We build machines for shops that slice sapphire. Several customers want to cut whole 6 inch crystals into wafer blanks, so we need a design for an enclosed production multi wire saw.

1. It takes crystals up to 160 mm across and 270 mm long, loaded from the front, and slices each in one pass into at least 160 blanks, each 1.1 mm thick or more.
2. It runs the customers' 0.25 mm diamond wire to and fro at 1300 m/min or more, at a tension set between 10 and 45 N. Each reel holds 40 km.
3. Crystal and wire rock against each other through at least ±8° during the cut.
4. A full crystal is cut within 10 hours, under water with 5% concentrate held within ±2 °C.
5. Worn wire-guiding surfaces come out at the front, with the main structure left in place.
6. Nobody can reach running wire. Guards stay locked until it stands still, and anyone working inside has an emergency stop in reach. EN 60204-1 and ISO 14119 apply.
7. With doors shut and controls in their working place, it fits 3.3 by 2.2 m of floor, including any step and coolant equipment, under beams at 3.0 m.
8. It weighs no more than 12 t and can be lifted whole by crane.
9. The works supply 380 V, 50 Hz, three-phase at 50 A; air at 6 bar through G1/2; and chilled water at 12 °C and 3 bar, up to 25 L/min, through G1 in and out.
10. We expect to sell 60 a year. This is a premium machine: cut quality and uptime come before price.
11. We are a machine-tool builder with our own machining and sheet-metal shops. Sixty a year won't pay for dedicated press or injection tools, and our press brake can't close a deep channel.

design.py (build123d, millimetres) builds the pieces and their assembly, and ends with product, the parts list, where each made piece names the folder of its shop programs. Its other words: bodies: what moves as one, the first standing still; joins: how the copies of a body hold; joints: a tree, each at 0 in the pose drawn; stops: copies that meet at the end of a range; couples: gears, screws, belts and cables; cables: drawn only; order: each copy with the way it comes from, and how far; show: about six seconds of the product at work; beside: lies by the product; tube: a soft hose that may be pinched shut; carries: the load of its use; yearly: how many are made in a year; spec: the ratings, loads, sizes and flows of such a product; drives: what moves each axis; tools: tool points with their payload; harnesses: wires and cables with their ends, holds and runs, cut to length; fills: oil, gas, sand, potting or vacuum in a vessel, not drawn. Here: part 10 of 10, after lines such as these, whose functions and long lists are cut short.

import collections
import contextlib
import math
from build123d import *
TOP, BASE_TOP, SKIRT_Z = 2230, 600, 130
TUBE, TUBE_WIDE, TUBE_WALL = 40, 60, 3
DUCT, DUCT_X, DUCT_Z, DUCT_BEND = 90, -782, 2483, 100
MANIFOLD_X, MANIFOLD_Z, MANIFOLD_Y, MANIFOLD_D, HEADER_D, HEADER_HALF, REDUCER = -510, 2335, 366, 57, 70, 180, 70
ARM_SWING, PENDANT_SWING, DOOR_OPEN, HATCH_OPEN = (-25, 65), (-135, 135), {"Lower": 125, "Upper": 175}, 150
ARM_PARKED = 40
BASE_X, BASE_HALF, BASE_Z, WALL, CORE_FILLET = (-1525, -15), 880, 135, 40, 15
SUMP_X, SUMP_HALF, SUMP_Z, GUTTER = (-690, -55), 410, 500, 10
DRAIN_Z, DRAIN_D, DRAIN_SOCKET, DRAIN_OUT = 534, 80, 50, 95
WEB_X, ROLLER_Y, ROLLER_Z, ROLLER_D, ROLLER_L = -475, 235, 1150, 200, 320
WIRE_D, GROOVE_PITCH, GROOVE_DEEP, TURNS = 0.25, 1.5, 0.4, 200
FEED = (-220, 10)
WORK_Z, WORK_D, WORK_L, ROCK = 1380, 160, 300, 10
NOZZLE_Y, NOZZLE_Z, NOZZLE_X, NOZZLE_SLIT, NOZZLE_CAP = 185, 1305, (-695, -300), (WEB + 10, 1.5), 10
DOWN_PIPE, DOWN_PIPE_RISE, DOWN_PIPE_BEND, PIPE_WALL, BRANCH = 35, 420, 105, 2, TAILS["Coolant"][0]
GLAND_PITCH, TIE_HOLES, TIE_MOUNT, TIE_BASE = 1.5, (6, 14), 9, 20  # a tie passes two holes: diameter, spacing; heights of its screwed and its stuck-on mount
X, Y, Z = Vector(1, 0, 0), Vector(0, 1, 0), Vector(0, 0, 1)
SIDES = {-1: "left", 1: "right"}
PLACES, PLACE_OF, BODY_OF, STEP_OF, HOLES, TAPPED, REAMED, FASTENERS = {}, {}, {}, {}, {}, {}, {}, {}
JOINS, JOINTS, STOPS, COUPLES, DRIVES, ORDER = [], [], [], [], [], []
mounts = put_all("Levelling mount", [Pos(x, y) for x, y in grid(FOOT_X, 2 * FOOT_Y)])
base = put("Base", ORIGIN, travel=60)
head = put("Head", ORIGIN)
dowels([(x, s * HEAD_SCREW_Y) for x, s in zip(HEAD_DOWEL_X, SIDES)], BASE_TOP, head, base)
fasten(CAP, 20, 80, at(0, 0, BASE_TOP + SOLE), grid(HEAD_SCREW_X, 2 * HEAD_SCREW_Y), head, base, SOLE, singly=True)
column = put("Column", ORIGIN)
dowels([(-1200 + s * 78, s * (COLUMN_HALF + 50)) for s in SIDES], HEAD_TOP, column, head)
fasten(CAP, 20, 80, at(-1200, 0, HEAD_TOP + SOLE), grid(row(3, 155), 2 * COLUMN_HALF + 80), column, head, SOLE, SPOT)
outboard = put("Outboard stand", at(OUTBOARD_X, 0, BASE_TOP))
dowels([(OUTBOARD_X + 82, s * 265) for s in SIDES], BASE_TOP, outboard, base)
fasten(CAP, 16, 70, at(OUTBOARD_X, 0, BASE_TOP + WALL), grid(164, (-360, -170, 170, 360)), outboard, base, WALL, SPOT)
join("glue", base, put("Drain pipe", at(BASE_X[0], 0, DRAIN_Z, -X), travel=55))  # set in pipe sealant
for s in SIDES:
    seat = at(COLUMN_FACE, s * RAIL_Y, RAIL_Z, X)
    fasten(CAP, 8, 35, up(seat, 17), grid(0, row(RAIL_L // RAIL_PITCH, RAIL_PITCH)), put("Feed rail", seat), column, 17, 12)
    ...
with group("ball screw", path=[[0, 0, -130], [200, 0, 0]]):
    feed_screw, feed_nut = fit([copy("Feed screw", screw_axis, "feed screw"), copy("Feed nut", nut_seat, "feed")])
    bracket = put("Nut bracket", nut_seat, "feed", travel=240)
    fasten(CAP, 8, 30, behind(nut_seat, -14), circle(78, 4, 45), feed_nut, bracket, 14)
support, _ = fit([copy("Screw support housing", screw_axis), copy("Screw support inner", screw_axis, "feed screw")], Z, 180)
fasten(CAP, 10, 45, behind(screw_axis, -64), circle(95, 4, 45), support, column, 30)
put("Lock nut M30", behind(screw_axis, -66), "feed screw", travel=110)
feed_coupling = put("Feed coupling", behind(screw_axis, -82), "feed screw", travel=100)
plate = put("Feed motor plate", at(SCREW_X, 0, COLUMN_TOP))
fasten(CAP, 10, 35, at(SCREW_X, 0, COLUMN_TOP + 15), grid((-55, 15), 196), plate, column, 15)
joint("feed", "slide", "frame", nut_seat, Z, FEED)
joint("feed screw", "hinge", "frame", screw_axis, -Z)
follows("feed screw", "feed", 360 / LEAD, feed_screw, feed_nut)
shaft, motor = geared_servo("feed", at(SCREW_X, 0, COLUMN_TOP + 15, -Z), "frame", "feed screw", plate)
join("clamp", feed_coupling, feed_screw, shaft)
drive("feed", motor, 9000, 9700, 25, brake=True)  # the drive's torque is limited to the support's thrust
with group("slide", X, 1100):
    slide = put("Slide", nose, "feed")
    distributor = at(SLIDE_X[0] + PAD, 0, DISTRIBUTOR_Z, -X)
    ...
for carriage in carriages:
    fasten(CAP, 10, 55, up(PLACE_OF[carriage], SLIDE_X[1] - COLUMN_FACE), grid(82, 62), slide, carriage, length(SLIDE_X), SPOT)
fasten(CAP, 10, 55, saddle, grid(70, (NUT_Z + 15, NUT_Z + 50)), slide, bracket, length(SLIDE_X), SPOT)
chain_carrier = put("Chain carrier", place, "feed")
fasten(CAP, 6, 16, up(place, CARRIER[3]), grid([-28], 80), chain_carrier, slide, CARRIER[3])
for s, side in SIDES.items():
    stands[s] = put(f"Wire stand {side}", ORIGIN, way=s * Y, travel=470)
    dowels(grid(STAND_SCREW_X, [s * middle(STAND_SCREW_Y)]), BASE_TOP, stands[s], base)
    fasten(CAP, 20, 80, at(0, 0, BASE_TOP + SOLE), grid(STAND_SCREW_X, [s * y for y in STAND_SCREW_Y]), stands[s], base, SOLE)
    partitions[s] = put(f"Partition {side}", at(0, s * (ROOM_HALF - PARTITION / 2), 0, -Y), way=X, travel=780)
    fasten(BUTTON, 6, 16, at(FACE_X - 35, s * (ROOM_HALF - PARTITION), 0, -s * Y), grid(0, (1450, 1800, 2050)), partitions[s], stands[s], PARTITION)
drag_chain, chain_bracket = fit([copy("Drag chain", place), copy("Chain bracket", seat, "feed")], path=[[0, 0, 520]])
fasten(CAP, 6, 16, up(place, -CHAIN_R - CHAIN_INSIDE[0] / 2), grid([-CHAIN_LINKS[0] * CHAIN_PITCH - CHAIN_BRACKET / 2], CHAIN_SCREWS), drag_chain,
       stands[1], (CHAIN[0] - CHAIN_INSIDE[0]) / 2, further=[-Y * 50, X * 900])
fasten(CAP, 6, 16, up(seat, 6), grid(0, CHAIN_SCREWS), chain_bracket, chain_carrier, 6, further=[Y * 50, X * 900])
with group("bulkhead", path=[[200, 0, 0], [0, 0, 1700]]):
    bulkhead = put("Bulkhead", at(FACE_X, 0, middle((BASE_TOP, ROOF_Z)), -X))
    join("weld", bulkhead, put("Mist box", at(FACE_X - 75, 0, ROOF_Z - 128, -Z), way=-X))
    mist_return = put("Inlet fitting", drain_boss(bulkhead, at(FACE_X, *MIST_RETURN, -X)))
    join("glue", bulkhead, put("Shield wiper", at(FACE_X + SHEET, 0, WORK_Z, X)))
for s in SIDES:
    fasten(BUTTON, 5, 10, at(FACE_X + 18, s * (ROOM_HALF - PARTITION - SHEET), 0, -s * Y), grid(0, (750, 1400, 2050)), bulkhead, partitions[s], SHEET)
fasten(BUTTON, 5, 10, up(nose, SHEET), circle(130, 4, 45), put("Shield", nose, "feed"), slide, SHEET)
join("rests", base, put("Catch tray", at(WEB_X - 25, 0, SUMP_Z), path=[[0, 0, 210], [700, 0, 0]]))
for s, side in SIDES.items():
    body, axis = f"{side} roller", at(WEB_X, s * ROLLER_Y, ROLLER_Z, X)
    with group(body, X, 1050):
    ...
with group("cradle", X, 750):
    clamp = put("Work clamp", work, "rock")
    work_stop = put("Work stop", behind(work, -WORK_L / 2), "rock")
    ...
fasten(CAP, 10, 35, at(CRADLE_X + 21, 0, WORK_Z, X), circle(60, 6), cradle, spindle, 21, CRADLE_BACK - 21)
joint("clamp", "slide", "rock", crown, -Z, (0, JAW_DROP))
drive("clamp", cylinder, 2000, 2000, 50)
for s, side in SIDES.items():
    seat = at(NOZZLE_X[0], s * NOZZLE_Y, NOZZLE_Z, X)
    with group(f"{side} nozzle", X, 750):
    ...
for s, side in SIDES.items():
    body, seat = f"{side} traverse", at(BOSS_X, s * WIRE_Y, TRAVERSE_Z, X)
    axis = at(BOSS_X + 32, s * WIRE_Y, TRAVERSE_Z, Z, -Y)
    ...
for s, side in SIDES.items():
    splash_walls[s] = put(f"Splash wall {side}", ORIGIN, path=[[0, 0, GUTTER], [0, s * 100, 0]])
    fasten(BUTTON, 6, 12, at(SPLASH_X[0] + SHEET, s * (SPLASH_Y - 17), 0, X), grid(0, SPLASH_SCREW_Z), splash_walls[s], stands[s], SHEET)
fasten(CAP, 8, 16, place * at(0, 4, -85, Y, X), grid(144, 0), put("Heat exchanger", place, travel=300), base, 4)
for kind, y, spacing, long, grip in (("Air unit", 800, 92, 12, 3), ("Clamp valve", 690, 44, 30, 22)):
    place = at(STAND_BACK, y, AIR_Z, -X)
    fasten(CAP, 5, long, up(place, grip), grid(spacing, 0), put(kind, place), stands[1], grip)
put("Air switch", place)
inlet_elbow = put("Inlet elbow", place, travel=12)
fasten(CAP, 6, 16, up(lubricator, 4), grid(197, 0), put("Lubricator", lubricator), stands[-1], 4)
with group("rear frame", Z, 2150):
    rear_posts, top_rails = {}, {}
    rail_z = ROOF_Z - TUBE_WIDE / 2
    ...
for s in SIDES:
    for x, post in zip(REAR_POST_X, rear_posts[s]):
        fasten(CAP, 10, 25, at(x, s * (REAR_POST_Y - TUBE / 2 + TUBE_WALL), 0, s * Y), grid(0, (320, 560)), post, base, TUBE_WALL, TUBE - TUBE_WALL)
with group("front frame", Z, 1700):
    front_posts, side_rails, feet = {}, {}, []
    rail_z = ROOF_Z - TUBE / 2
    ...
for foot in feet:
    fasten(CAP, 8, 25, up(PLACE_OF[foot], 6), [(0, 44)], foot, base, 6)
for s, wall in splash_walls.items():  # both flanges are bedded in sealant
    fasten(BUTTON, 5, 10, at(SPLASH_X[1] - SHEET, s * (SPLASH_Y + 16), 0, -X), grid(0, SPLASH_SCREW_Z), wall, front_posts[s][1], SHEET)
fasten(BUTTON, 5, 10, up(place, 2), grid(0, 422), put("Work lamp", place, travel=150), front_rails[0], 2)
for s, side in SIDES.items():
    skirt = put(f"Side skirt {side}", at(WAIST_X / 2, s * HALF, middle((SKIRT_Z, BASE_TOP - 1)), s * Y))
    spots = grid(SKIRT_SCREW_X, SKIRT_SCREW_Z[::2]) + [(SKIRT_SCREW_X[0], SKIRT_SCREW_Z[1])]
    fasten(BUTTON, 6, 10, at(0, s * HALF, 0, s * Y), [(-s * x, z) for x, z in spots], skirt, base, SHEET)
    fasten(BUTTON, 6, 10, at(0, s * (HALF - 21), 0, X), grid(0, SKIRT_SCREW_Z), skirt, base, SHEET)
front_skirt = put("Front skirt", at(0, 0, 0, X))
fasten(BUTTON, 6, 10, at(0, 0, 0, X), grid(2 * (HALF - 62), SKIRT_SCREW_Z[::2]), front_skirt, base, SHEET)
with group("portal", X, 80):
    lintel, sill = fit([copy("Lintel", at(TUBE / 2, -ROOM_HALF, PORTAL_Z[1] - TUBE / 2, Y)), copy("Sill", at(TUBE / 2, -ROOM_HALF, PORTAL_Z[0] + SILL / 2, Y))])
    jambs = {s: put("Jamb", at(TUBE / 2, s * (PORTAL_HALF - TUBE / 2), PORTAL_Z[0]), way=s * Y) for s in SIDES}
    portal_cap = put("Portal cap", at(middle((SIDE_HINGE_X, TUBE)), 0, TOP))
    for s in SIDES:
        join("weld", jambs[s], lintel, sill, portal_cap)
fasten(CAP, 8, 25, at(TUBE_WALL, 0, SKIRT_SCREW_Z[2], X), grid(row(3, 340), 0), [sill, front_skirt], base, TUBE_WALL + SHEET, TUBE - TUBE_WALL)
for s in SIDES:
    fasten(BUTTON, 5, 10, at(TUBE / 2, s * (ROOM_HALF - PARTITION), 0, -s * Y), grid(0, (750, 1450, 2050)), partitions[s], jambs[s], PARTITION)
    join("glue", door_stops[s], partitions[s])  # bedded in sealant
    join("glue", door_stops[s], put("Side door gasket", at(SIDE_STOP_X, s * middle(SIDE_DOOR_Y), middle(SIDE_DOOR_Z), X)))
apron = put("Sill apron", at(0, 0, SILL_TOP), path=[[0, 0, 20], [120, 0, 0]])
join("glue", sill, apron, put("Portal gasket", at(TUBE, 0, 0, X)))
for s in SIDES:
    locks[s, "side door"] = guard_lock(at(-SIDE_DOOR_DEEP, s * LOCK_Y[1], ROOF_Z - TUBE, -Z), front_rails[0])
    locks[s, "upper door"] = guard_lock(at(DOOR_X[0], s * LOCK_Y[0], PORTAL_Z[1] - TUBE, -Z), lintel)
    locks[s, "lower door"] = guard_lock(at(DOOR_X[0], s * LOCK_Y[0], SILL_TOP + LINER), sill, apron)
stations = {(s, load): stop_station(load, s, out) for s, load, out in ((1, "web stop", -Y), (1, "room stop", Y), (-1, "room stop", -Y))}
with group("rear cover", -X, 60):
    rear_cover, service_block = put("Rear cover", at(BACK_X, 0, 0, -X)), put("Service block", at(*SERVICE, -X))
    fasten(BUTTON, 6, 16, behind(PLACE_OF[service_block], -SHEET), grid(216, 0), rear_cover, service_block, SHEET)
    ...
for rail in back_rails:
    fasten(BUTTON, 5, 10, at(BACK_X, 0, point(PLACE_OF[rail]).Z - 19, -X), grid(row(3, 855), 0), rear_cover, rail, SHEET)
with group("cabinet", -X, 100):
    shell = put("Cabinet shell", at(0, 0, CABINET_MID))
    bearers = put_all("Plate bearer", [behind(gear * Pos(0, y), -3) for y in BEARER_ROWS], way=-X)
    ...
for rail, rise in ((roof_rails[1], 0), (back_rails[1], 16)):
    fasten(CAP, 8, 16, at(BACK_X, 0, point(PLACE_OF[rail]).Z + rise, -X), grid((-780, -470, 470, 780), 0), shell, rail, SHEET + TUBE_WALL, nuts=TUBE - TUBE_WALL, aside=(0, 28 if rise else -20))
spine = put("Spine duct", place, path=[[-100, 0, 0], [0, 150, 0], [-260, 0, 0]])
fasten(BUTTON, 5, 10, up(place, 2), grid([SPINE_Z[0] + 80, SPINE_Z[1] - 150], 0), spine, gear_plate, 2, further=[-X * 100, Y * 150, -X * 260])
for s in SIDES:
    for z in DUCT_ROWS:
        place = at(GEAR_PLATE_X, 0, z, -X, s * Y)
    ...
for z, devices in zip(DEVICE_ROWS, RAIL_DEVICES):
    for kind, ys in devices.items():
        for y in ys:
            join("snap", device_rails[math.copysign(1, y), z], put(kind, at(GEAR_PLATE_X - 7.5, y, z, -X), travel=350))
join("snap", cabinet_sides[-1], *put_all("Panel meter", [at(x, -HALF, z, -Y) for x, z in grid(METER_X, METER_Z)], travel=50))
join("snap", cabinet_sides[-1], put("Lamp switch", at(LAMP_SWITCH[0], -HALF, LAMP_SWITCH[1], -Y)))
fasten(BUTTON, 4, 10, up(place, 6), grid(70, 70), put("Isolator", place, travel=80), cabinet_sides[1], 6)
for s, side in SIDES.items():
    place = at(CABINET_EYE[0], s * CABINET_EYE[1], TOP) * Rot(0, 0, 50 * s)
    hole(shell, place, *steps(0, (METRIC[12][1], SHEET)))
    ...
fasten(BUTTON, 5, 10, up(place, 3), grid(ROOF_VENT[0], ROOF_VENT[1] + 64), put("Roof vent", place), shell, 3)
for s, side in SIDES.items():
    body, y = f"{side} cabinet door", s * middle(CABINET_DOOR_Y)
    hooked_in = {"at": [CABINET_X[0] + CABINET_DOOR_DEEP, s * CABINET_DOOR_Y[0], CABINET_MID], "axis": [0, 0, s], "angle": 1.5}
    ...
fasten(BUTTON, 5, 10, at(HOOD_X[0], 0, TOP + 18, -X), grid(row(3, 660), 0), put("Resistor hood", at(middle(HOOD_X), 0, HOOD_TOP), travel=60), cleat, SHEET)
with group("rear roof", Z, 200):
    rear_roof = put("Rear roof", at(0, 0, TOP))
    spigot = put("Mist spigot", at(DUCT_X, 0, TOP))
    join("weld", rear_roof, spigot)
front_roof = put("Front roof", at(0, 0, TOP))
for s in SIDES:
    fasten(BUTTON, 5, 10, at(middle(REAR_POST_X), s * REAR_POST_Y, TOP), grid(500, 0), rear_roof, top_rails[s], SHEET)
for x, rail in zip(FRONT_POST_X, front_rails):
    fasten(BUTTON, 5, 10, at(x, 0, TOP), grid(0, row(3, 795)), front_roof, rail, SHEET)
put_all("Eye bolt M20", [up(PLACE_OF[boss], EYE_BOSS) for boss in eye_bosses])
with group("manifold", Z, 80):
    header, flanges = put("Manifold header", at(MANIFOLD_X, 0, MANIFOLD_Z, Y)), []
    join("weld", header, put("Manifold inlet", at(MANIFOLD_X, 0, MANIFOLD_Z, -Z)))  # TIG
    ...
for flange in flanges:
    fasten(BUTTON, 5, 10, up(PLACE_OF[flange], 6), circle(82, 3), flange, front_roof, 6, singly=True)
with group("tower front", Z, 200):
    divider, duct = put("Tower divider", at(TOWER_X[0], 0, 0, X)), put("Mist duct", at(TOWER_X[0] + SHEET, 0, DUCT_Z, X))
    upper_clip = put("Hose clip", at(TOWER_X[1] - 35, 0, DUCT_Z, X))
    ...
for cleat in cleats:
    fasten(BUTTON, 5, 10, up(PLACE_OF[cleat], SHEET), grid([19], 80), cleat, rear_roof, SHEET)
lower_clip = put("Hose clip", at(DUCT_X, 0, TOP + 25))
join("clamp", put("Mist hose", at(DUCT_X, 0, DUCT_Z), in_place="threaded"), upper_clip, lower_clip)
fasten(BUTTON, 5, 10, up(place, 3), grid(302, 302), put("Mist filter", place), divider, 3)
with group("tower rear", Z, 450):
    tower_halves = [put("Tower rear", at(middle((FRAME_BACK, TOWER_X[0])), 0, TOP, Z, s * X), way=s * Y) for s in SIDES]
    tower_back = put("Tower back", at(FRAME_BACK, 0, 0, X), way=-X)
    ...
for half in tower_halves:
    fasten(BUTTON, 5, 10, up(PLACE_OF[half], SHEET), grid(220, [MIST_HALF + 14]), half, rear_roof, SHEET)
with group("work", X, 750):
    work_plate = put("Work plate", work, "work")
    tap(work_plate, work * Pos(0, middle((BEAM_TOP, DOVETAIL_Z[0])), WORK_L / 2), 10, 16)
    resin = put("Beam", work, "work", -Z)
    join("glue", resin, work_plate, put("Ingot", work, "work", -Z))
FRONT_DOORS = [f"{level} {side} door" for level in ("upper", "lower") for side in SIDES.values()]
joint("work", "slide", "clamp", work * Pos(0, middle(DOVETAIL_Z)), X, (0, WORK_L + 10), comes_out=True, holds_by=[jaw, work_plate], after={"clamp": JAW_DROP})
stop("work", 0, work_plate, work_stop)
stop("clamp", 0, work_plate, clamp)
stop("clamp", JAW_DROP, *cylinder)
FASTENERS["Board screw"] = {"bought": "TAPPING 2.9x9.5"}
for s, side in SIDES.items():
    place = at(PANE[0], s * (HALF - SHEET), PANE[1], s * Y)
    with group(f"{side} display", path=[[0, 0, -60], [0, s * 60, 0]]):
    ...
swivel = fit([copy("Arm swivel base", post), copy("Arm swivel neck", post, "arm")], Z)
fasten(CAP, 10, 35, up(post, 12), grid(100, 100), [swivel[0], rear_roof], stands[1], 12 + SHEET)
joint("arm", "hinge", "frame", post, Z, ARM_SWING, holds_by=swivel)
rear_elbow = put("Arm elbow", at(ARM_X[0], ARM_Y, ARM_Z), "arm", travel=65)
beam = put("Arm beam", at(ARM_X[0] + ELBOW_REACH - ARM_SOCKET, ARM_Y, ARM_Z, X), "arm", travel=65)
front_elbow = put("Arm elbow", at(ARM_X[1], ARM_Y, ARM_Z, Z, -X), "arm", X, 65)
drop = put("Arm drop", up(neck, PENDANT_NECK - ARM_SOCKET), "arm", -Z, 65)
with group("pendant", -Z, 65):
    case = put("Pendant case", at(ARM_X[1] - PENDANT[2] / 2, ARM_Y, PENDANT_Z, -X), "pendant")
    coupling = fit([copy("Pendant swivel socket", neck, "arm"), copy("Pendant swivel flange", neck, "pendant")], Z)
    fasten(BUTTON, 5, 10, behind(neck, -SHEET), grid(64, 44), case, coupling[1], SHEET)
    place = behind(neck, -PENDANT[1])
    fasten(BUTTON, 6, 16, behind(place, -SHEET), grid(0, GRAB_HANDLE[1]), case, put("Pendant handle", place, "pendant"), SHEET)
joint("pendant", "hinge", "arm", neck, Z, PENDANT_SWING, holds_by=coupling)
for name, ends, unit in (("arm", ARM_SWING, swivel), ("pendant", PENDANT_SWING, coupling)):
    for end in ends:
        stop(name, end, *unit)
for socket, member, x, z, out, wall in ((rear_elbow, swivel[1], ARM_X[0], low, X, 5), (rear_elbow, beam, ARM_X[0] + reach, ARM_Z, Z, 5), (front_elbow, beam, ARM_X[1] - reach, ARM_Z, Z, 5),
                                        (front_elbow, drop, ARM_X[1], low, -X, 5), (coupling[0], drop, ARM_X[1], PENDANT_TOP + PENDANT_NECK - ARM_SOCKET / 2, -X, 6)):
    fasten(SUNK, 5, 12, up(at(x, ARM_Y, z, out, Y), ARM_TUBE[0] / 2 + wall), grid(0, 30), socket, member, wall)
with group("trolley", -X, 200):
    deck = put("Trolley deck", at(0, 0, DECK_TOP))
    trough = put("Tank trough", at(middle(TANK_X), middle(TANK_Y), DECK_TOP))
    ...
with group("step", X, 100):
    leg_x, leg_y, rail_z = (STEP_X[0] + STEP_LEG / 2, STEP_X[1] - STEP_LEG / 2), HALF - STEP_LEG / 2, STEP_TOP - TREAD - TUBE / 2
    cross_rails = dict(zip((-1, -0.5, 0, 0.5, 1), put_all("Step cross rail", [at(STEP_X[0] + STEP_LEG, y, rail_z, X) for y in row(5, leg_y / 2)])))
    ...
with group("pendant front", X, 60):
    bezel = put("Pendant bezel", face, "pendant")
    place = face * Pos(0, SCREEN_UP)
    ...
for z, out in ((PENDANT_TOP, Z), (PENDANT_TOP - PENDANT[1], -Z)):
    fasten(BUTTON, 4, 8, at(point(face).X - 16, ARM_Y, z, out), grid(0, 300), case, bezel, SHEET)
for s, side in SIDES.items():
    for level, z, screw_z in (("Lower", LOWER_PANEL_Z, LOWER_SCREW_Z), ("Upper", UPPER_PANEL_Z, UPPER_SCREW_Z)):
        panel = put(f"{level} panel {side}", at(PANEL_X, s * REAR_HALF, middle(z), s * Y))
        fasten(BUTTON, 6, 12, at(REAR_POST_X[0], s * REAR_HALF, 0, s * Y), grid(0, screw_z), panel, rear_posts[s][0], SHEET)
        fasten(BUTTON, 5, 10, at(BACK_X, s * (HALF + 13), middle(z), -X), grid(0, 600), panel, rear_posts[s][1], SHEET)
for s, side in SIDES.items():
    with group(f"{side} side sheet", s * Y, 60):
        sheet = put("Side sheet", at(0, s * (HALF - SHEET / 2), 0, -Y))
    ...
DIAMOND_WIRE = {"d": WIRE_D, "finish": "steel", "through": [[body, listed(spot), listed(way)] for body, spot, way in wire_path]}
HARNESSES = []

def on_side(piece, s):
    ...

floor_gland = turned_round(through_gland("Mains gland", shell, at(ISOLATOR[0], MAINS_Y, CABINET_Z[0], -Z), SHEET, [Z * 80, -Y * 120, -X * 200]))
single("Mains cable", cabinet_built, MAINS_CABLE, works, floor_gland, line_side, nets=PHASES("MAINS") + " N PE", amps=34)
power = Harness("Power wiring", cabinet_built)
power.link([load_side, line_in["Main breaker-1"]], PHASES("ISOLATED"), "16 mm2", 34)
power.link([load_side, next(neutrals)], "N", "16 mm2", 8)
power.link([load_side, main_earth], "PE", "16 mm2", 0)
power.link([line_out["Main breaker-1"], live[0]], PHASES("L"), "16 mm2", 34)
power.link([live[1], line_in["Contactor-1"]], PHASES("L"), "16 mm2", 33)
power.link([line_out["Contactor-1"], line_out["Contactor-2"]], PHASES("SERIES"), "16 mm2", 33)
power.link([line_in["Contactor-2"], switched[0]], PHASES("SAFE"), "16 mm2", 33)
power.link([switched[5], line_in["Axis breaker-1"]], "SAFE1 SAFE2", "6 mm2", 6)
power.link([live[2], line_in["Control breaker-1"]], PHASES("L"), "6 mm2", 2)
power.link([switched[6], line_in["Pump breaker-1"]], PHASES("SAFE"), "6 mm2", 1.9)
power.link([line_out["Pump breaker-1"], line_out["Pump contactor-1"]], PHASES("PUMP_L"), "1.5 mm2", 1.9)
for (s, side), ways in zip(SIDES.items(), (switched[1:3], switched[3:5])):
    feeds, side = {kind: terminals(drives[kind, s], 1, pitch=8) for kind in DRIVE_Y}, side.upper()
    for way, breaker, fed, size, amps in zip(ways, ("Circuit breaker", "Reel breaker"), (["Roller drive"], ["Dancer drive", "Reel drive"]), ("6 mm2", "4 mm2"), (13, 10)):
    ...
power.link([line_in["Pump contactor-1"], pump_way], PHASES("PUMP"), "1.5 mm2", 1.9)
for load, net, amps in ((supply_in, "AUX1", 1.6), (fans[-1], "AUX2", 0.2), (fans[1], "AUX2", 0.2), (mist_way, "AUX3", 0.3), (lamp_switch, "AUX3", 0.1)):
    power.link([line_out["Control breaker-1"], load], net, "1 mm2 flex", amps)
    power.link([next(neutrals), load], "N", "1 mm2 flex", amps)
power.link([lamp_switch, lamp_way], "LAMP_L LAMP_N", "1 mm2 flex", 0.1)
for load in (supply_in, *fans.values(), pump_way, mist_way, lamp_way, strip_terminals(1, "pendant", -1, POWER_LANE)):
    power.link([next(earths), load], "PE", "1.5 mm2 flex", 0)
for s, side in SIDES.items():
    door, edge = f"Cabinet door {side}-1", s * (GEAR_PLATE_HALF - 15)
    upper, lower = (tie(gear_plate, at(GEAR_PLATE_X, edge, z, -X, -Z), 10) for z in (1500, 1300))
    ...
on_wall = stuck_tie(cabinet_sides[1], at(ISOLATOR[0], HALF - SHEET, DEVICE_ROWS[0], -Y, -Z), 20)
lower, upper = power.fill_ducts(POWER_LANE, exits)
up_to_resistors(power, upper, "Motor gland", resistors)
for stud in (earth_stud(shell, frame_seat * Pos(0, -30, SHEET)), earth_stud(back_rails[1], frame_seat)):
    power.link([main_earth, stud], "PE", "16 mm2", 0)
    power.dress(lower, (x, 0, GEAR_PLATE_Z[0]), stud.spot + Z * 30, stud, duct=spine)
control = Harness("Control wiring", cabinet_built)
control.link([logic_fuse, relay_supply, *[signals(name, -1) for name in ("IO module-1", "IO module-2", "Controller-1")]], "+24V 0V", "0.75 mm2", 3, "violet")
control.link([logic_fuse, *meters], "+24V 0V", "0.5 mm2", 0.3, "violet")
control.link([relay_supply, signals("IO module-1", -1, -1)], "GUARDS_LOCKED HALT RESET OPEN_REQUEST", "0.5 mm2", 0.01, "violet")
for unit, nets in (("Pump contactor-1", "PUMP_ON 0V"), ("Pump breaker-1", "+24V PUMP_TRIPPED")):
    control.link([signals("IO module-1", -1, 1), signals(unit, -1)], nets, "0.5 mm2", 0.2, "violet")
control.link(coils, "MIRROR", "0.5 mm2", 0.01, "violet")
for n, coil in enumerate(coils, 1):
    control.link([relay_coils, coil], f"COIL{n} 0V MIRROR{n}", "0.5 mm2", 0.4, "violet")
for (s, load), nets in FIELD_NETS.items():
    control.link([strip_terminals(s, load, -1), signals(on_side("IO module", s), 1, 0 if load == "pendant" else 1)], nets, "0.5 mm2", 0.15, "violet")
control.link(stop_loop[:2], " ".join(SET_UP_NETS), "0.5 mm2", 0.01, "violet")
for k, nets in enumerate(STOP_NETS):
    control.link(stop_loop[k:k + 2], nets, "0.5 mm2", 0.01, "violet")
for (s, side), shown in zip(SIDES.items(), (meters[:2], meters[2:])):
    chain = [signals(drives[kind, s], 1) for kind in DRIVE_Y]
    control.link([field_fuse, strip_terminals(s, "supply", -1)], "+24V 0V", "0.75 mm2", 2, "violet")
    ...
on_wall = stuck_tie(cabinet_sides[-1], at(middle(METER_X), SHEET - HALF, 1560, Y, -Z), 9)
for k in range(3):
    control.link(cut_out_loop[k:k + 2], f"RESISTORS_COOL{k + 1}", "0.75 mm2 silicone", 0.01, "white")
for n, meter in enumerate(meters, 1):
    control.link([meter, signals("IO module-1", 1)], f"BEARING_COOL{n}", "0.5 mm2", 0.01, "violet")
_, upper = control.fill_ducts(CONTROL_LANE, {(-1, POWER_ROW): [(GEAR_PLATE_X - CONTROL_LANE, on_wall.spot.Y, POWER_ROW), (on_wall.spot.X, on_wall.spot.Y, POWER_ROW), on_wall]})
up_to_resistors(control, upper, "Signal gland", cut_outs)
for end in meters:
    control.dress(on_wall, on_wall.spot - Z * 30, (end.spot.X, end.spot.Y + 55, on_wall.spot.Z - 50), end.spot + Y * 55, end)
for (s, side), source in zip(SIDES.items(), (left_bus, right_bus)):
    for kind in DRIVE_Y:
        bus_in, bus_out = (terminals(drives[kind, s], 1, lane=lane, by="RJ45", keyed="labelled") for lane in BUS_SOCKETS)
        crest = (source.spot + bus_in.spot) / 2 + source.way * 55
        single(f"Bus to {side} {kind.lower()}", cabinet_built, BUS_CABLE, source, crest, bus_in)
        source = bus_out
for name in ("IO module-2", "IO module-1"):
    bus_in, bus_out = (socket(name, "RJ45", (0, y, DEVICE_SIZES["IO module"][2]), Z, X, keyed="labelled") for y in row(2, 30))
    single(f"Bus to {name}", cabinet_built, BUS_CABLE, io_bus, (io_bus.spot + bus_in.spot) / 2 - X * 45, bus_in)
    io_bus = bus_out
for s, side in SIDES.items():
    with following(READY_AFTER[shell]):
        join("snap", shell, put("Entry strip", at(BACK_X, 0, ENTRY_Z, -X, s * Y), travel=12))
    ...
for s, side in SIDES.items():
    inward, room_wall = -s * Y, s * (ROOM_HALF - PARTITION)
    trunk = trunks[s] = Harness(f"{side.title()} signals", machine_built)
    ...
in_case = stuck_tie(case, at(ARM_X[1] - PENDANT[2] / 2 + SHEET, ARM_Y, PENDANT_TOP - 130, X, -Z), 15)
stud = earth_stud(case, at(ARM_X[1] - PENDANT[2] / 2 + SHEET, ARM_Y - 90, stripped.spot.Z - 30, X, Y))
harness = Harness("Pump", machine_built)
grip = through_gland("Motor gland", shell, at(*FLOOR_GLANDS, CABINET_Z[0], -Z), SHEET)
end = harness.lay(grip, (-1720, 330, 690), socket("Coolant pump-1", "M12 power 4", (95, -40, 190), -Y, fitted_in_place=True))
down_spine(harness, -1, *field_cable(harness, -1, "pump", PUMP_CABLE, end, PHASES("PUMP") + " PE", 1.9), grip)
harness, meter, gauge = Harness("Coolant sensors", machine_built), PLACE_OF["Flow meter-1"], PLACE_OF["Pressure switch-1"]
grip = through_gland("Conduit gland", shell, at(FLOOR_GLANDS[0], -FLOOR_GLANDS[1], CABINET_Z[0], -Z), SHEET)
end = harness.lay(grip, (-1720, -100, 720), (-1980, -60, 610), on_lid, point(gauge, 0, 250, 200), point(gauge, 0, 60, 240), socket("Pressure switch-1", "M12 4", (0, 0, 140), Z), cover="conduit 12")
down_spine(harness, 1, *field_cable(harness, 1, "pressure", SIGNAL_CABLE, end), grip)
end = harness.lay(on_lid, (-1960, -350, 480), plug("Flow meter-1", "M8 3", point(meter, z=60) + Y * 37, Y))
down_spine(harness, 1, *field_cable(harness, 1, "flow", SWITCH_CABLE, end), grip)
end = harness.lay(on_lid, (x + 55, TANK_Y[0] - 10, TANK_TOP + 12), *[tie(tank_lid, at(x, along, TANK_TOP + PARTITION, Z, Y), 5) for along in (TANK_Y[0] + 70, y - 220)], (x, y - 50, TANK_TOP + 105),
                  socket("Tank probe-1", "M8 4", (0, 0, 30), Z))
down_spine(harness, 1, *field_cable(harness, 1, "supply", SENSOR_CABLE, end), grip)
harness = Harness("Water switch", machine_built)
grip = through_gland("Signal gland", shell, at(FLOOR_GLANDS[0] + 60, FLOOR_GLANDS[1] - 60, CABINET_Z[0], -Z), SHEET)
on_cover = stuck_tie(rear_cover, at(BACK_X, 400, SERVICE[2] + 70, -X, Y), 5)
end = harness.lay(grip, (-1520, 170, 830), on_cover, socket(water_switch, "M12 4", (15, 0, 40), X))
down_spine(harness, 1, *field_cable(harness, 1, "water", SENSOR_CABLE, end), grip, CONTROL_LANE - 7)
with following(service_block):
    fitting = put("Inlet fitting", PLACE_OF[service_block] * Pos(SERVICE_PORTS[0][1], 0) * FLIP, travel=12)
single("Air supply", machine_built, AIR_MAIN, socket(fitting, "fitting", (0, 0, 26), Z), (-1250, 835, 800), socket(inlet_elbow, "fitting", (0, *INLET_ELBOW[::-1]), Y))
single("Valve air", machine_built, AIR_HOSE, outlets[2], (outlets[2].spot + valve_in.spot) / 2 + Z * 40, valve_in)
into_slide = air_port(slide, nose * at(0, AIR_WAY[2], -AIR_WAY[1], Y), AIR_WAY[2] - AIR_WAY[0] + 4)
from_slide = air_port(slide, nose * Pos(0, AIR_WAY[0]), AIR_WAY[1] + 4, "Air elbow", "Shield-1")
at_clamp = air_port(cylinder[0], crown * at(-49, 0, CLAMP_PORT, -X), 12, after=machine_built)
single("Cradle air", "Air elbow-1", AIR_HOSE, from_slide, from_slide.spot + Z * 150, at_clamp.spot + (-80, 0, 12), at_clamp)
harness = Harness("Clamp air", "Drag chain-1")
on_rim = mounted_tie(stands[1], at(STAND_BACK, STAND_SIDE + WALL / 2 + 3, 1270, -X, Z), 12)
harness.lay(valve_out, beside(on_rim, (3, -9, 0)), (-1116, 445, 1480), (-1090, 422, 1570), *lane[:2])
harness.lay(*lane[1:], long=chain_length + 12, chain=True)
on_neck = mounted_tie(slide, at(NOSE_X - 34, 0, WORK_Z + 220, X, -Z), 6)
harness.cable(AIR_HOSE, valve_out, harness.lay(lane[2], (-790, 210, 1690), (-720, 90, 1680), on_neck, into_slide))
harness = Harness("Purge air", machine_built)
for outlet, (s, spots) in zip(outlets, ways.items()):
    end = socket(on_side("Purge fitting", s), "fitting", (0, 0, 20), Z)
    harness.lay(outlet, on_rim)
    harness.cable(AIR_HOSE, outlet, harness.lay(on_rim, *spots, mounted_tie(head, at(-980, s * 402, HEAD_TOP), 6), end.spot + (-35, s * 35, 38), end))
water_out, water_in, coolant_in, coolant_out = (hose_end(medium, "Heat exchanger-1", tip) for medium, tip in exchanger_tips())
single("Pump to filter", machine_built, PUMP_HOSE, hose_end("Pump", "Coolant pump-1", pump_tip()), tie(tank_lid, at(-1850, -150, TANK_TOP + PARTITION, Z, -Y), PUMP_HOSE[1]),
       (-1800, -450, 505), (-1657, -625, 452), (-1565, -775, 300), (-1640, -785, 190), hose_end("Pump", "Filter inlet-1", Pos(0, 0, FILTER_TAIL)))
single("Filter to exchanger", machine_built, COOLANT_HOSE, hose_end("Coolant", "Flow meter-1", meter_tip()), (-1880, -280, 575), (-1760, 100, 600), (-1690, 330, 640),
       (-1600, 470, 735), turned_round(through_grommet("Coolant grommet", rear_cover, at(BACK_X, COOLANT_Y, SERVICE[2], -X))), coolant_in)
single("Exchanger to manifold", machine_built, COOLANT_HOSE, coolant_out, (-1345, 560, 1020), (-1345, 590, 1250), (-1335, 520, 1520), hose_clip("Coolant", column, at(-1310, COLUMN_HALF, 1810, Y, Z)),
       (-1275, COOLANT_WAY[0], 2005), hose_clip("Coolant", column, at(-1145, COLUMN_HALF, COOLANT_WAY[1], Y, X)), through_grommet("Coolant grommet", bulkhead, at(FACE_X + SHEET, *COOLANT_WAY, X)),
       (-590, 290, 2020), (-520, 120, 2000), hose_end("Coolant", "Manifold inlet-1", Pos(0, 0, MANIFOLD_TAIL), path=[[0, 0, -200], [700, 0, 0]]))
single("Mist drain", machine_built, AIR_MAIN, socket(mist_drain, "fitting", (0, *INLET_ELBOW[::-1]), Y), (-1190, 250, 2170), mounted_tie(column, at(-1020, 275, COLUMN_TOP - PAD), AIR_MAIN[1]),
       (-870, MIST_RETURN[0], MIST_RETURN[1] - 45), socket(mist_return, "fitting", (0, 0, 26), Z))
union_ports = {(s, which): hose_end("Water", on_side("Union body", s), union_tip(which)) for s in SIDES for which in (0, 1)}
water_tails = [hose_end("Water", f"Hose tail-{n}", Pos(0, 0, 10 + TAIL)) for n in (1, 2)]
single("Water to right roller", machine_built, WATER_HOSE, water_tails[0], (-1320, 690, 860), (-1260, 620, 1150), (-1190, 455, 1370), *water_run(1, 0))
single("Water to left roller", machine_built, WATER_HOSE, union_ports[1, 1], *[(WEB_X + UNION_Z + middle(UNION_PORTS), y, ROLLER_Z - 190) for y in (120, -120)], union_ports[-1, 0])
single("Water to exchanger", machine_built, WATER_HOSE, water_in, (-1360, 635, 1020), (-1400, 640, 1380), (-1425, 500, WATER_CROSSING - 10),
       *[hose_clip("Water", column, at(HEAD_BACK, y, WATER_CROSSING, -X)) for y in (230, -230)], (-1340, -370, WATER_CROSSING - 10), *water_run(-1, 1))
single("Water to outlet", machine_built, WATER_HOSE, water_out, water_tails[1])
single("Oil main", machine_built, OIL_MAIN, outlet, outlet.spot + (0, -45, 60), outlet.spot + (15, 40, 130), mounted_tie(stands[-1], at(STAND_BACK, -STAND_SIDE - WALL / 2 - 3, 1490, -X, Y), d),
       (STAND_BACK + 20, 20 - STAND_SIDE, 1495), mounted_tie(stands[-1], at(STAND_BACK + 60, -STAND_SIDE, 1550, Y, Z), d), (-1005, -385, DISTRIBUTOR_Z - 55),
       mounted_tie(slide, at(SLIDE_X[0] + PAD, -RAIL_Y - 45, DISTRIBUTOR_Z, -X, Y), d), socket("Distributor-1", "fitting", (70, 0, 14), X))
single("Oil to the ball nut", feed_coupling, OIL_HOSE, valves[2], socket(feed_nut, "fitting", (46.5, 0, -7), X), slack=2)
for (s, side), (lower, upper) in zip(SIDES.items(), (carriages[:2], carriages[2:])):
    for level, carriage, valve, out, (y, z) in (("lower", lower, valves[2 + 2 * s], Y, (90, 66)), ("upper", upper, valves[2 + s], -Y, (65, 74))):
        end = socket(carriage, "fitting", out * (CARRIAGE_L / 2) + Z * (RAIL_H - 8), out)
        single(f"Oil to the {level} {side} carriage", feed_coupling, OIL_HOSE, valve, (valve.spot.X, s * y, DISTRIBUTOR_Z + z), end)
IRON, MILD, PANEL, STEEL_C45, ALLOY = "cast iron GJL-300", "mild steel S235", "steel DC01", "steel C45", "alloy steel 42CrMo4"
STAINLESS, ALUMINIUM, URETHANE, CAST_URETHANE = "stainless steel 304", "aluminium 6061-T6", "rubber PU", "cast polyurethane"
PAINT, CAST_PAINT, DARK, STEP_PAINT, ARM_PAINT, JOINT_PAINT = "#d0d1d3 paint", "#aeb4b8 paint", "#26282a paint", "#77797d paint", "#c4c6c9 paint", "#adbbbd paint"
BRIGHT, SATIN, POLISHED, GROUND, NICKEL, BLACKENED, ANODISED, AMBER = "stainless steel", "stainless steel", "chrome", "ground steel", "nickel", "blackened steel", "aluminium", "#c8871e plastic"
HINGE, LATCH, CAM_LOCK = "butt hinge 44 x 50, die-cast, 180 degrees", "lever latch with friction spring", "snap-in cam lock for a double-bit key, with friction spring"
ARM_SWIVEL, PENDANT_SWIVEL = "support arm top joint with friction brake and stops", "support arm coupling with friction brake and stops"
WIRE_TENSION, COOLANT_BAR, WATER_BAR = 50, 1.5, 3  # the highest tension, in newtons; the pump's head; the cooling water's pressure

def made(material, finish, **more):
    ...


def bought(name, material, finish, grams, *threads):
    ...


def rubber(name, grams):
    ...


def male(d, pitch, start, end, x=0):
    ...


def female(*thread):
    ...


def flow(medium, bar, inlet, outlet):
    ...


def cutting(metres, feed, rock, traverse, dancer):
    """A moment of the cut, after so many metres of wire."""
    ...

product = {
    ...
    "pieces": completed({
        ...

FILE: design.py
        "Blister": made(PANEL, PAINT),
        "Blister cheek": made(PANEL, PAINT),
        "Red pane": made("acrylic", "#6e141c plastic"),
        "Hatch": made(PANEL, PAINT),
        "Hatch stop": made(PANEL, PAINT),
        "Hatch seal": bought("self-adhesive EPDM foam edge profile 9 x 6", "foam", "grey rubber", 9),
        "Drip lip": made(STAINLESS, BRIGHT),
        "Side drip lip": made(STAINLESS, BRIGHT),
        "Side skirt left": made(PANEL, PAINT),
        "Side skirt right": made(PANEL, PAINT),
        "Front skirt": made(PANEL, PAINT),
        "Rear cover": made(PANEL, PAINT),
        "Front roof": made(PANEL, PAINT),
        "Rear roof": made(PANEL, PAINT),
        "Upper door": made(PANEL, PAINT),
        "Lower door": made(PANEL, PAINT),
        "Side door left": made(PANEL, PAINT),
        "Side door right": made(PANEL, PAINT),
        "Upper door liner": made(STAINLESS, BRIGHT),
        "Lower door liner": made(STAINLESS, BRIGHT),
        "Side door liner": made(STAINLESS, BRIGHT),
        "Portal gasket": bought("self-adhesive EPDM foam lip profile, V-section 20 x 6", "foam", "grey rubber", 95),
        "Meeting seal": bought("self-adhesive EPDM foam strip 14 x 8 with slip coat", "foam", "black rubber", 10),
        "Upper centre seal": bought("self-adhesive EPDM foam strip 14 x 4.5 with slip coat, 758 long", "foam", "black rubber", 9),
        "Lower centre seal": bought("self-adhesive EPDM foam strip 14 x 4.5 with slip coat, 964 long", "foam", "black rubber", 12),
        "Side door gasket": bought("self-adhesive EPDM foam lip profile, V-section 20 x 4.5", "foam", "grey rubber", 70),
        "Door handle": bought("bow handle 96, round 10, tapped M5", STAINLESS, POLISHED, 85),
        "Hinge frame leaf": bought(HINGE, "zinc", "chrome", 40),
        "Hinge door leaf": bought(HINGE, "zinc", "chrome", 35),
        "Latch base": bought(LATCH, "zinc", "chrome", 50),
        "Latch lever": bought(LATCH, "zinc", "chrome", 90),
        "Latch keeper": bought("keeper for lever latch", "zinc", "chrome", 35),
        "Tower front": made(PANEL, PAINT),
        "Tower cleat": made(PANEL, PAINT),
        "Tower divider": made(PANEL, PAINT),
        "Tower rear": made(PANEL, PAINT),
        "Tower back": made(PANEL, PAINT),
        "Mist duct": made(MILD, PAINT),
        "Mist spigot": made(MILD, PAINT),
        "Mist hose": {**bought("PU duct hose, bore 90", "rubber PU", "#1f5c99 plastic", 380), "tube": DUCT + 5},
        "Hose clip": bought("worm drive hose clip 80 to 100", STAINLESS, BRIGHT, 30),
        "Mist filter": bought("mist filter cassette 280 x 280 x 96 with flange", "aluminium", "aluminium", 1800),
        "Mist tray": made(STAINLESS, PAINT),
        "Mist tray end": made(STAINLESS, PAINT),
        "Drain boss": made(STAINLESS, BRIGHT),
        "Mist fan": bought("fan 230 V 60 W, 225 x 225 x 80, 400 m3/h", "aluminium", "black paint", 1900),
        "Cabinet shell": made(PANEL, PAINT),
        "Motor cover": made("galvanised steel DX51D", "zinc steel"),
        "Cabinet side left": made(PANEL, PAINT),
        "Cabinet side right": made(PANEL, PAINT),
        "Cabinet mullion": made(PANEL, PAINT),
        "Cabinet door left": made(PANEL, PAINT),
        "Cabinet door right": made(PANEL, PAINT),
        "Cabinet door seal": bought("self-adhesive EPDM foam strip 14 x 4.5 with slip coat, 4120 long", "foam", "black rubber", 50),
        "Cam lock housing": bought(CAM_LOCK, "pa6 glass filled", "black plastic", 20),
        "Cam lock cam": bought(CAM_LOCK, "steel", "zinc steel", 32),
        "Filter fan": bought("cabinet filter fan 230 V 40 W, cut-out 224, 180 m3/h", "ABS", "light grey plastic", 1400),
        "Plate bearer": made(MILD, PAINT),
        "Eye bar": made(MILD, PAINT),
        "Gear plate": made("galvanised steel DX51D", "zinc steel"),
        "Device rail": bought("top hat rail EN 60715 35 x 7.5, 700 long", "steel", "zinc steel", 230),
        "Wiring duct": bought("slotted wiring duct 60 x 80, 760 long", "PVC", "grey plastic", 400),
        "Spine duct": bought("wiring duct 60 x 80, 955 long", "PVC", "grey plastic", 600),
        "Roller drive": bought("servo drive 7.5 kW, 400 V, 26 A, with safe stop and safe speed, 170 x 330 x 230", "aluminium and plastic", "dark grey plastic", 9000),
        "Reel drive": bought("servo drive 5 kW, 400 V, 17 A, with safe stop and safe speed, 135 x 290 x 230", "aluminium and plastic", "dark grey plastic", 5500),
        "Dancer drive": bought("servo drive 3 kW, 400 V, 11.9 A, with safe stop and safe speed, 110 x 260 x 200", "aluminium and plastic", "dark grey plastic", 4500),
        "Axis drive": bought("servo drive 0.75 kW, 230 V, 5.5 A, with safe stop and safe speed, 70 x 168 x 180", "aluminium and plastic", "dark grey plastic", 1600),
        "Traverse drive": bought("servo drive 0.4 kW, 230 V, 2.8 A, with safe stop and safe speed, 40 x 168 x 170", "aluminium and plastic", "dark grey plastic", 1000),
        "Main breaker": bought("moulded-case breaker for the rail, 3-pole 50 A 25 kA", "BMC", "dark grey plastic", 656),
        "Isolator": bought("panel load switch 4-pole 80 A 400 V with earth terminal, lockable handle", "PA6", "red plastic", 380),
        "Circuit breaker": bought("circuit breaker 3-pole C25 400 V", "PA6", "light grey plastic", 203),
        "Reel breaker": bought("circuit breaker 3-pole C16 400 V", "PA6", "light grey plastic", 203),
        "Axis breaker": bought("circuit breaker 3-pole C10 400 V", "PA6", "light grey plastic", 203),
        "Control breaker": bought("circuit breaker 3-pole C6 400 V", "PA6", "light grey plastic", 203),
        "Contactor": bought("contactor 3-pole 65 A with mirror contact, coil 24 V DC", "PA6", "light grey plastic", 555),
        "Pump breaker": bought("motor circuit breaker 3-pole 1.6 to 2.5 A 400 V with signal contact", "PA6", "light grey plastic", 290),
        "Link fuses": bought("rail fuse holder, 8 poles on two bus bars, fuses 10 x 38 gR 20 A 1000 V DC", "PA6", "light grey plastic", 560),
        "Pump contactor": bought("motor contactor 3-pole 4 kW AC-3 with suppressor, coil 24 V DC", "PA6", "light grey plastic", 280),
        "Power supply": bought("rail power supply 24 V 20 A 480 W, three outputs with electronic fuses of 2 to 6 A", "aluminium", "aluminium", 1039),
        "Controller": bought("motion controller for 12 bus axes, 24 V 12 W", "PC", "dark grey plastic", 520),
        "IO module": bought("bus module, 16 in, 8 out, 4 analogue in, 24 V 5 W", "PC", "dark grey plastic", 310),
        "Safety relay": bought("programmable safety relay, 36 inputs, 8 safe outputs with delay, 24 V 5 W", "PA6", "yellow plastic", 420),
        "Terminal strip": bought("rail terminals 2.5 mm2 on two levels, block of 70, with supply bridges and end stops", "PA6", "grey plastic", 900),
        "Distribution block": bought("rail distribution block 4-pole 125 A, ways to 16 mm2", "PA6", "grey plastic", 420),
        "Earth block": bought("rail earth terminals, 27 ways to 16 mm2", "PA6", "#7fa83a plastic", 420),
        "Panel meter": bought("digital panel meter 84 x 44, 24 V, for a bearing's temperature, with limit contact", "ABS", "black plastic", 90),
        "Lamp switch": bought("rocker switch 38 x 50, 2-pole, 250 V 16 A", "PA6", "black plastic", 30),
        "Resistor hood": made(PANEL, PAINT, inside="black paint"),
        "Hood cleat": made(PANEL, PAINT),
        "Braking resistor": bought("aluminium-clad braking resistor 1000 W, 40 ohm, IP65, with terminal box, earth terminal and thermal cut-out 180 C", "aluminium", "aluminium", 2400),
        "Stand-off": bought("hexagon stand-off M5 x 30, male and female, steel", "steel", "zinc steel", 19, male(5, 0.8, -8, 0)),
        "Roof vent": bought("cabinet roof vent with gasket and filter mat, IP54, cut-out 120 x 310", "aluminium", "light grey paint", 1100),
        "Trunk grommet": rubber("grommet, bore 22, for a hole of 32", 5),
        "Room grommet": rubber("grommet, bore 17, for a hole of 28", 4),
        "Partition grommet": rubber("grommet, bore 13, for a hole of 20", 3),
        "Roof grommet": rubber("grommet, bore 13.5, for a hole of 20", 2),
        "Fan grommet": rubber("grommet, bore 6, for a hole of 14", 1),
        "Coolant grommet": rubber("grommet, bore 30, for a hole of 40", 7),
        "Water grommet": rubber("grommet, bore 20, for a hole of 28", 4),
        "Entry strip": rubber("cable entry grommet strip for a slot of 460 x 36, pierced", 170),
        "Stand bush": rubber("plug-in grommet for a hole of 60, pierced", 22),
        "Mains gland": bought("cable gland M40 x 1.5, IP68", "PA6", "grey plastic", 70, male(40, GLAND_PITCH, -15, 0)),
        "Conduit gland": bought("conduit gland M20 x 1.5 for conduit 16", "PA6", "black plastic", 12, male(20, GLAND_PITCH, -10, 0)),
        "Motor gland": bought("cable gland M16 x 1.5, IP68", "brass", NICKEL, 28, male(16, GLAND_PITCH, -10, 0)),
        "Signal gland": bought("cable gland M12 x 1.5, IP68", "PA6", "grey plastic", 4, male(12, GLAND_PITCH, -8, 0)),
        "Mains gland nut": bought("gland lock nut M40 x 1.5", "PA6", "grey plastic", 10, female(40, GLAND_PITCH, 0, 7.5)),
        "Conduit gland nut": bought("gland lock nut M20 x 1.5", "PA6", "black plastic", 1, female(20, GLAND_PITCH, 0, 5)),
        "Motor gland nut": bought("gland lock nut M16 x 1.5", "brass", NICKEL, 6, female(16, GLAND_PITCH, 0, 5)),
        "Signal gland nut": bought("gland lock nut M12 x 1.5", "PA6", "grey plastic", 0.4, female(12, GLAND_PITCH, 0, 4)),

        "Tie mount": bought("cable tie mount with stud M6", "PA6", "black plastic", 4, male(6, 1, -8, 0)),
        "Tie base": bought("self-adhesive stand-off cable tie mount 38 x 38", "PA6", "white plastic", 9),
        "Earth stud": bought("weld-on earth stud M6 with collar and nut", "steel", "copper", 18),
        "Riser rod": made(MILD, PAINT),
        "Drag chain": bought("drag chain 25 x 57 inside, R 75, 9 links", "pa6 glass filled", "black plastic", 460),
        "Chain bracket": bought("drag chain 25 x 57 inside, R 75, 9 links", "pa6 glass filled", "black plastic", 40),
        "Chain carrier": made(PANEL, PAINT),
        "Tension board": made("FR4", "black plastic"),
        "Display case": made("PA12", "black plastic"),
        "Arm beam": made("aluminium 6063-T6", ARM_PAINT),
        "Arm drop": made("aluminium 6063-T6", ARM_PAINT),
        "Arm elbow": bought("support arm elbow for 70 x 45 section", "aluminium", JOINT_PAINT, 900),
        "Arm swivel base": bought(ARM_SWIVEL, "aluminium", JOINT_PAINT, 1100),
        "Arm swivel neck": bought(ARM_SWIVEL, "steel", JOINT_PAINT, 1300),
        "Pendant swivel socket": bought(PENDANT_SWIVEL, "aluminium", JOINT_PAINT, 600),
        "Pendant swivel flange": bought(PENDANT_SWIVEL, "aluminium", JOINT_PAINT, 600),
        "Pendant case": made(PANEL, PAINT),
        "Pendant bezel": made(ALUMINIUM, "#b9c7ca paint"),
        "Touch screen": bought("open-frame touch panel 12.1 inch, 24 V 12 W", "glass and steel", "#19479d plastic", 1700),
        "Push button": bought("lit push button 16 mm, 24 V", "PC", "#2f8f78 plastic", 12, male(16, 1, -14, 0)),
        "Inch button": bought("lit hold-to-run push button 16 mm, two contacts, 24 V", "PC", "#2f8f78 plastic", 14, male(16, 1, -14, 0)),
        "Mode switch": bought("key switch 16 mm, two positions, two contacts, 24 V", "PC", "grey plastic", 18, male(16, 1, -14, 0)),
        "Stop button": bought("emergency stop button 16 mm, two break contacts", "PC", "#8c1c24 plastic", 25, male(16, 1, -14, 0)),
        "Stop station": bought("emergency stop button 40 mm in a box 72 x 72, two break contacts, IP69, M12 socket", "PC", "yellow plastic", 210),
        "Button nut": bought("panel nut M16 x 1", "brass", "nickel", 3, female(16, 1, 0, 3)),
        "Pendant handle": made(STAINLESS, "grey steel"),
        "Step long rail": made(MILD, STEP_PAINT),
        "Step cross rail": made(MILD, STEP_PAINT),
        "Step corner leg": made(MILD, STEP_PAINT),
        "Step middle leg": made(MILD, STEP_PAINT),
        "Step foot": made(MILD, STEP_PAINT),
        "Step gusset": made(MILD, STEP_PAINT),
        "Tread plate": made(STAINLESS, BRIGHT),
        **FASTENERS,
    }),
    "bodies": {body: [name for name in BODY_OF if BODY_OF[name] == body] for body in dict.fromkeys(BODY_OF.values())},
    "joins": JOINS,
    "joints": sorted(JOINTS, key=lambda j: j["on"] != "frame"),
    "stops": STOPS,
    "couples": COUPLES,
    "drives": DRIVES,
    "tools": [{"on": clamp, "at": [WEB_X, 0, WORK_Z], "payload_kg": 35}],
    # Supplies: 380 V, three-phase, 50 Hz, 50 A from the works' mains (5x16) through the isolator and the main breaker to the first distribution block.
    # Through both contactors, which the safety relay drops, and the second block: roller motors (C25, 26 A drives, 4x6); reel motors (17 A, 4x2.5) and dancer motors (11.9 A, 4x1.5)
    # on a C16 a side; feed and rocking motors with their brakes (5.5 A, 6x0.75) and traverse motors (2.8 A, 4x0.75) at 230 V on the C10; the pump (1.9 A, 4x1.5) on its own breaker
    # and contactor. Each servo has a screened encoder cable, 4x0.25. The branches never draw their most together, as one reel always generates: 22 kW is 34 A.
    # The roller and reel drives share a DC link (4 mm2, 20 A fuses), with an earthed braking resistor on each roller drive (2.5 mm2); their cut-outs lie in series
    # on the safety relay, which drops both contactors at once if one opens.
    # At 230 V on the C6: power supply, filter fans, mist fan and, through its switch, work lamp (3x0.75).
    # 24 V from the power supply: 6 A for the drives' logic and the brakes; 4 A for controller, IO modules, safety relay, coils and meters; 4 A for the terminal strips.
    # From the strips: guard locks (safety relay, 5x0.25); tension boards and pressure transmitter (analogue inputs) and bearing probes (panel meters), 4x0.25 screened;
    # limit sensors, flow contact, water and air switches and clamp valve (IO modules, 3x0.25); oiler and tank probe (4x0.25); buttons, touch screen, mode switch and stop button, 18x0.34 and Cat6;
    # the stop stations of the cutting room and both wire rooms (4x0.25), in series with the pendant's on both channels. Each panel meter's contact (BEARING_COOL) opens at 70 C,
    # and the water switch (WATER_GOOD) under 10 L/min: either halts wire and feed, and bars a start.
    # Guards: the safety relay gives UNLOCK only once both rollers and both reels report STILL; without power the locks stay shut. With a guard open the drives are held to SLOW and
    # keep the wire taut, and they move only while the key is at SET_UP and INCH is held, each on two channels. Any stop button gives HALT, a braked stop in step; TORQUE_OFF and the contactors follow after 4 s.
    "cables": [DIAMOND_WIRE],
    "harnesses": [harness.entry for harness in HARNESSES],
    "fills": [{"in": trough, "of": "water", "litres": 200}],  # with 5% of cutting concentrate
    "carries": [{"on": [tread], "newtons": 1500}],  # an operator with an ingot
    "beside": [name for name in BODY_OF if name.startswith(("Step ", "Tread plate"))],  # the step stands free
    "order": ORDER,
    "show": [
        {"move": {"arm": ARM_PARKED, "pendant": -70}, "seconds": 0.7},
        {"move": dict.fromkeys(FRONT_DOORS, DOOR_OPEN["Lower"]) | {"left side door": 135, "right side door": 100}, "seconds": 1},
        {"move": cutting(1, -70, ROCK, 70, 12), "seconds": 1.2, "steady": True},
        {"move": cutting(2, -130, -ROCK, -70, -12), "seconds": 1.4, "steady": True},
        {"move": cutting(1, -190, ROCK, 70, 12), "seconds": 1.4, "steady": True},
        {"move": cutting(0.2, FEED[0], 0, 0, 0), "seconds": 1, "steady": True},
        {"move": {"feed": 0}, "seconds": 1},
    ],
    "spec": {
        "size": [2960, 1920, 2690],
        "grams": 10_000_000,
        "volts": 380, "watts": 22000, "rpm": 2390, "bar": 6, "wafer": 150,
        "mates": [[service_block, "G1/2"], [service_block, "G1"]],
        "loads": [{"on": on_side("Roller sleeve", s), "newtons": 2 * TURNS * WIRE_TENSION, "way": [0, -s, 0]} for s in SIDES] + [{"in": vessel, "bar": COOLANT_BAR}],
        "flows": [*[flow("water", COOLANT_BAR, (MANIFOLD_X, 0, TOP), (WEB_X, s * NOZZLE_Y, NOZZLE_Z - TUBE / 2 + PIPE_WALL)) for s in SIDES],
                  *[flow("water", WATER_BAR, *[union_ports[s, which].spot + Z * 5 for which in (0, 1)]) for s in SIDES],
                  flow("water", 0, (SUMP_X[0] - 10, 0, DRAIN_Z), (BASE_X[0] - DRAIN_OUT + 10, 0, DRAIN_Z))],
    },
}
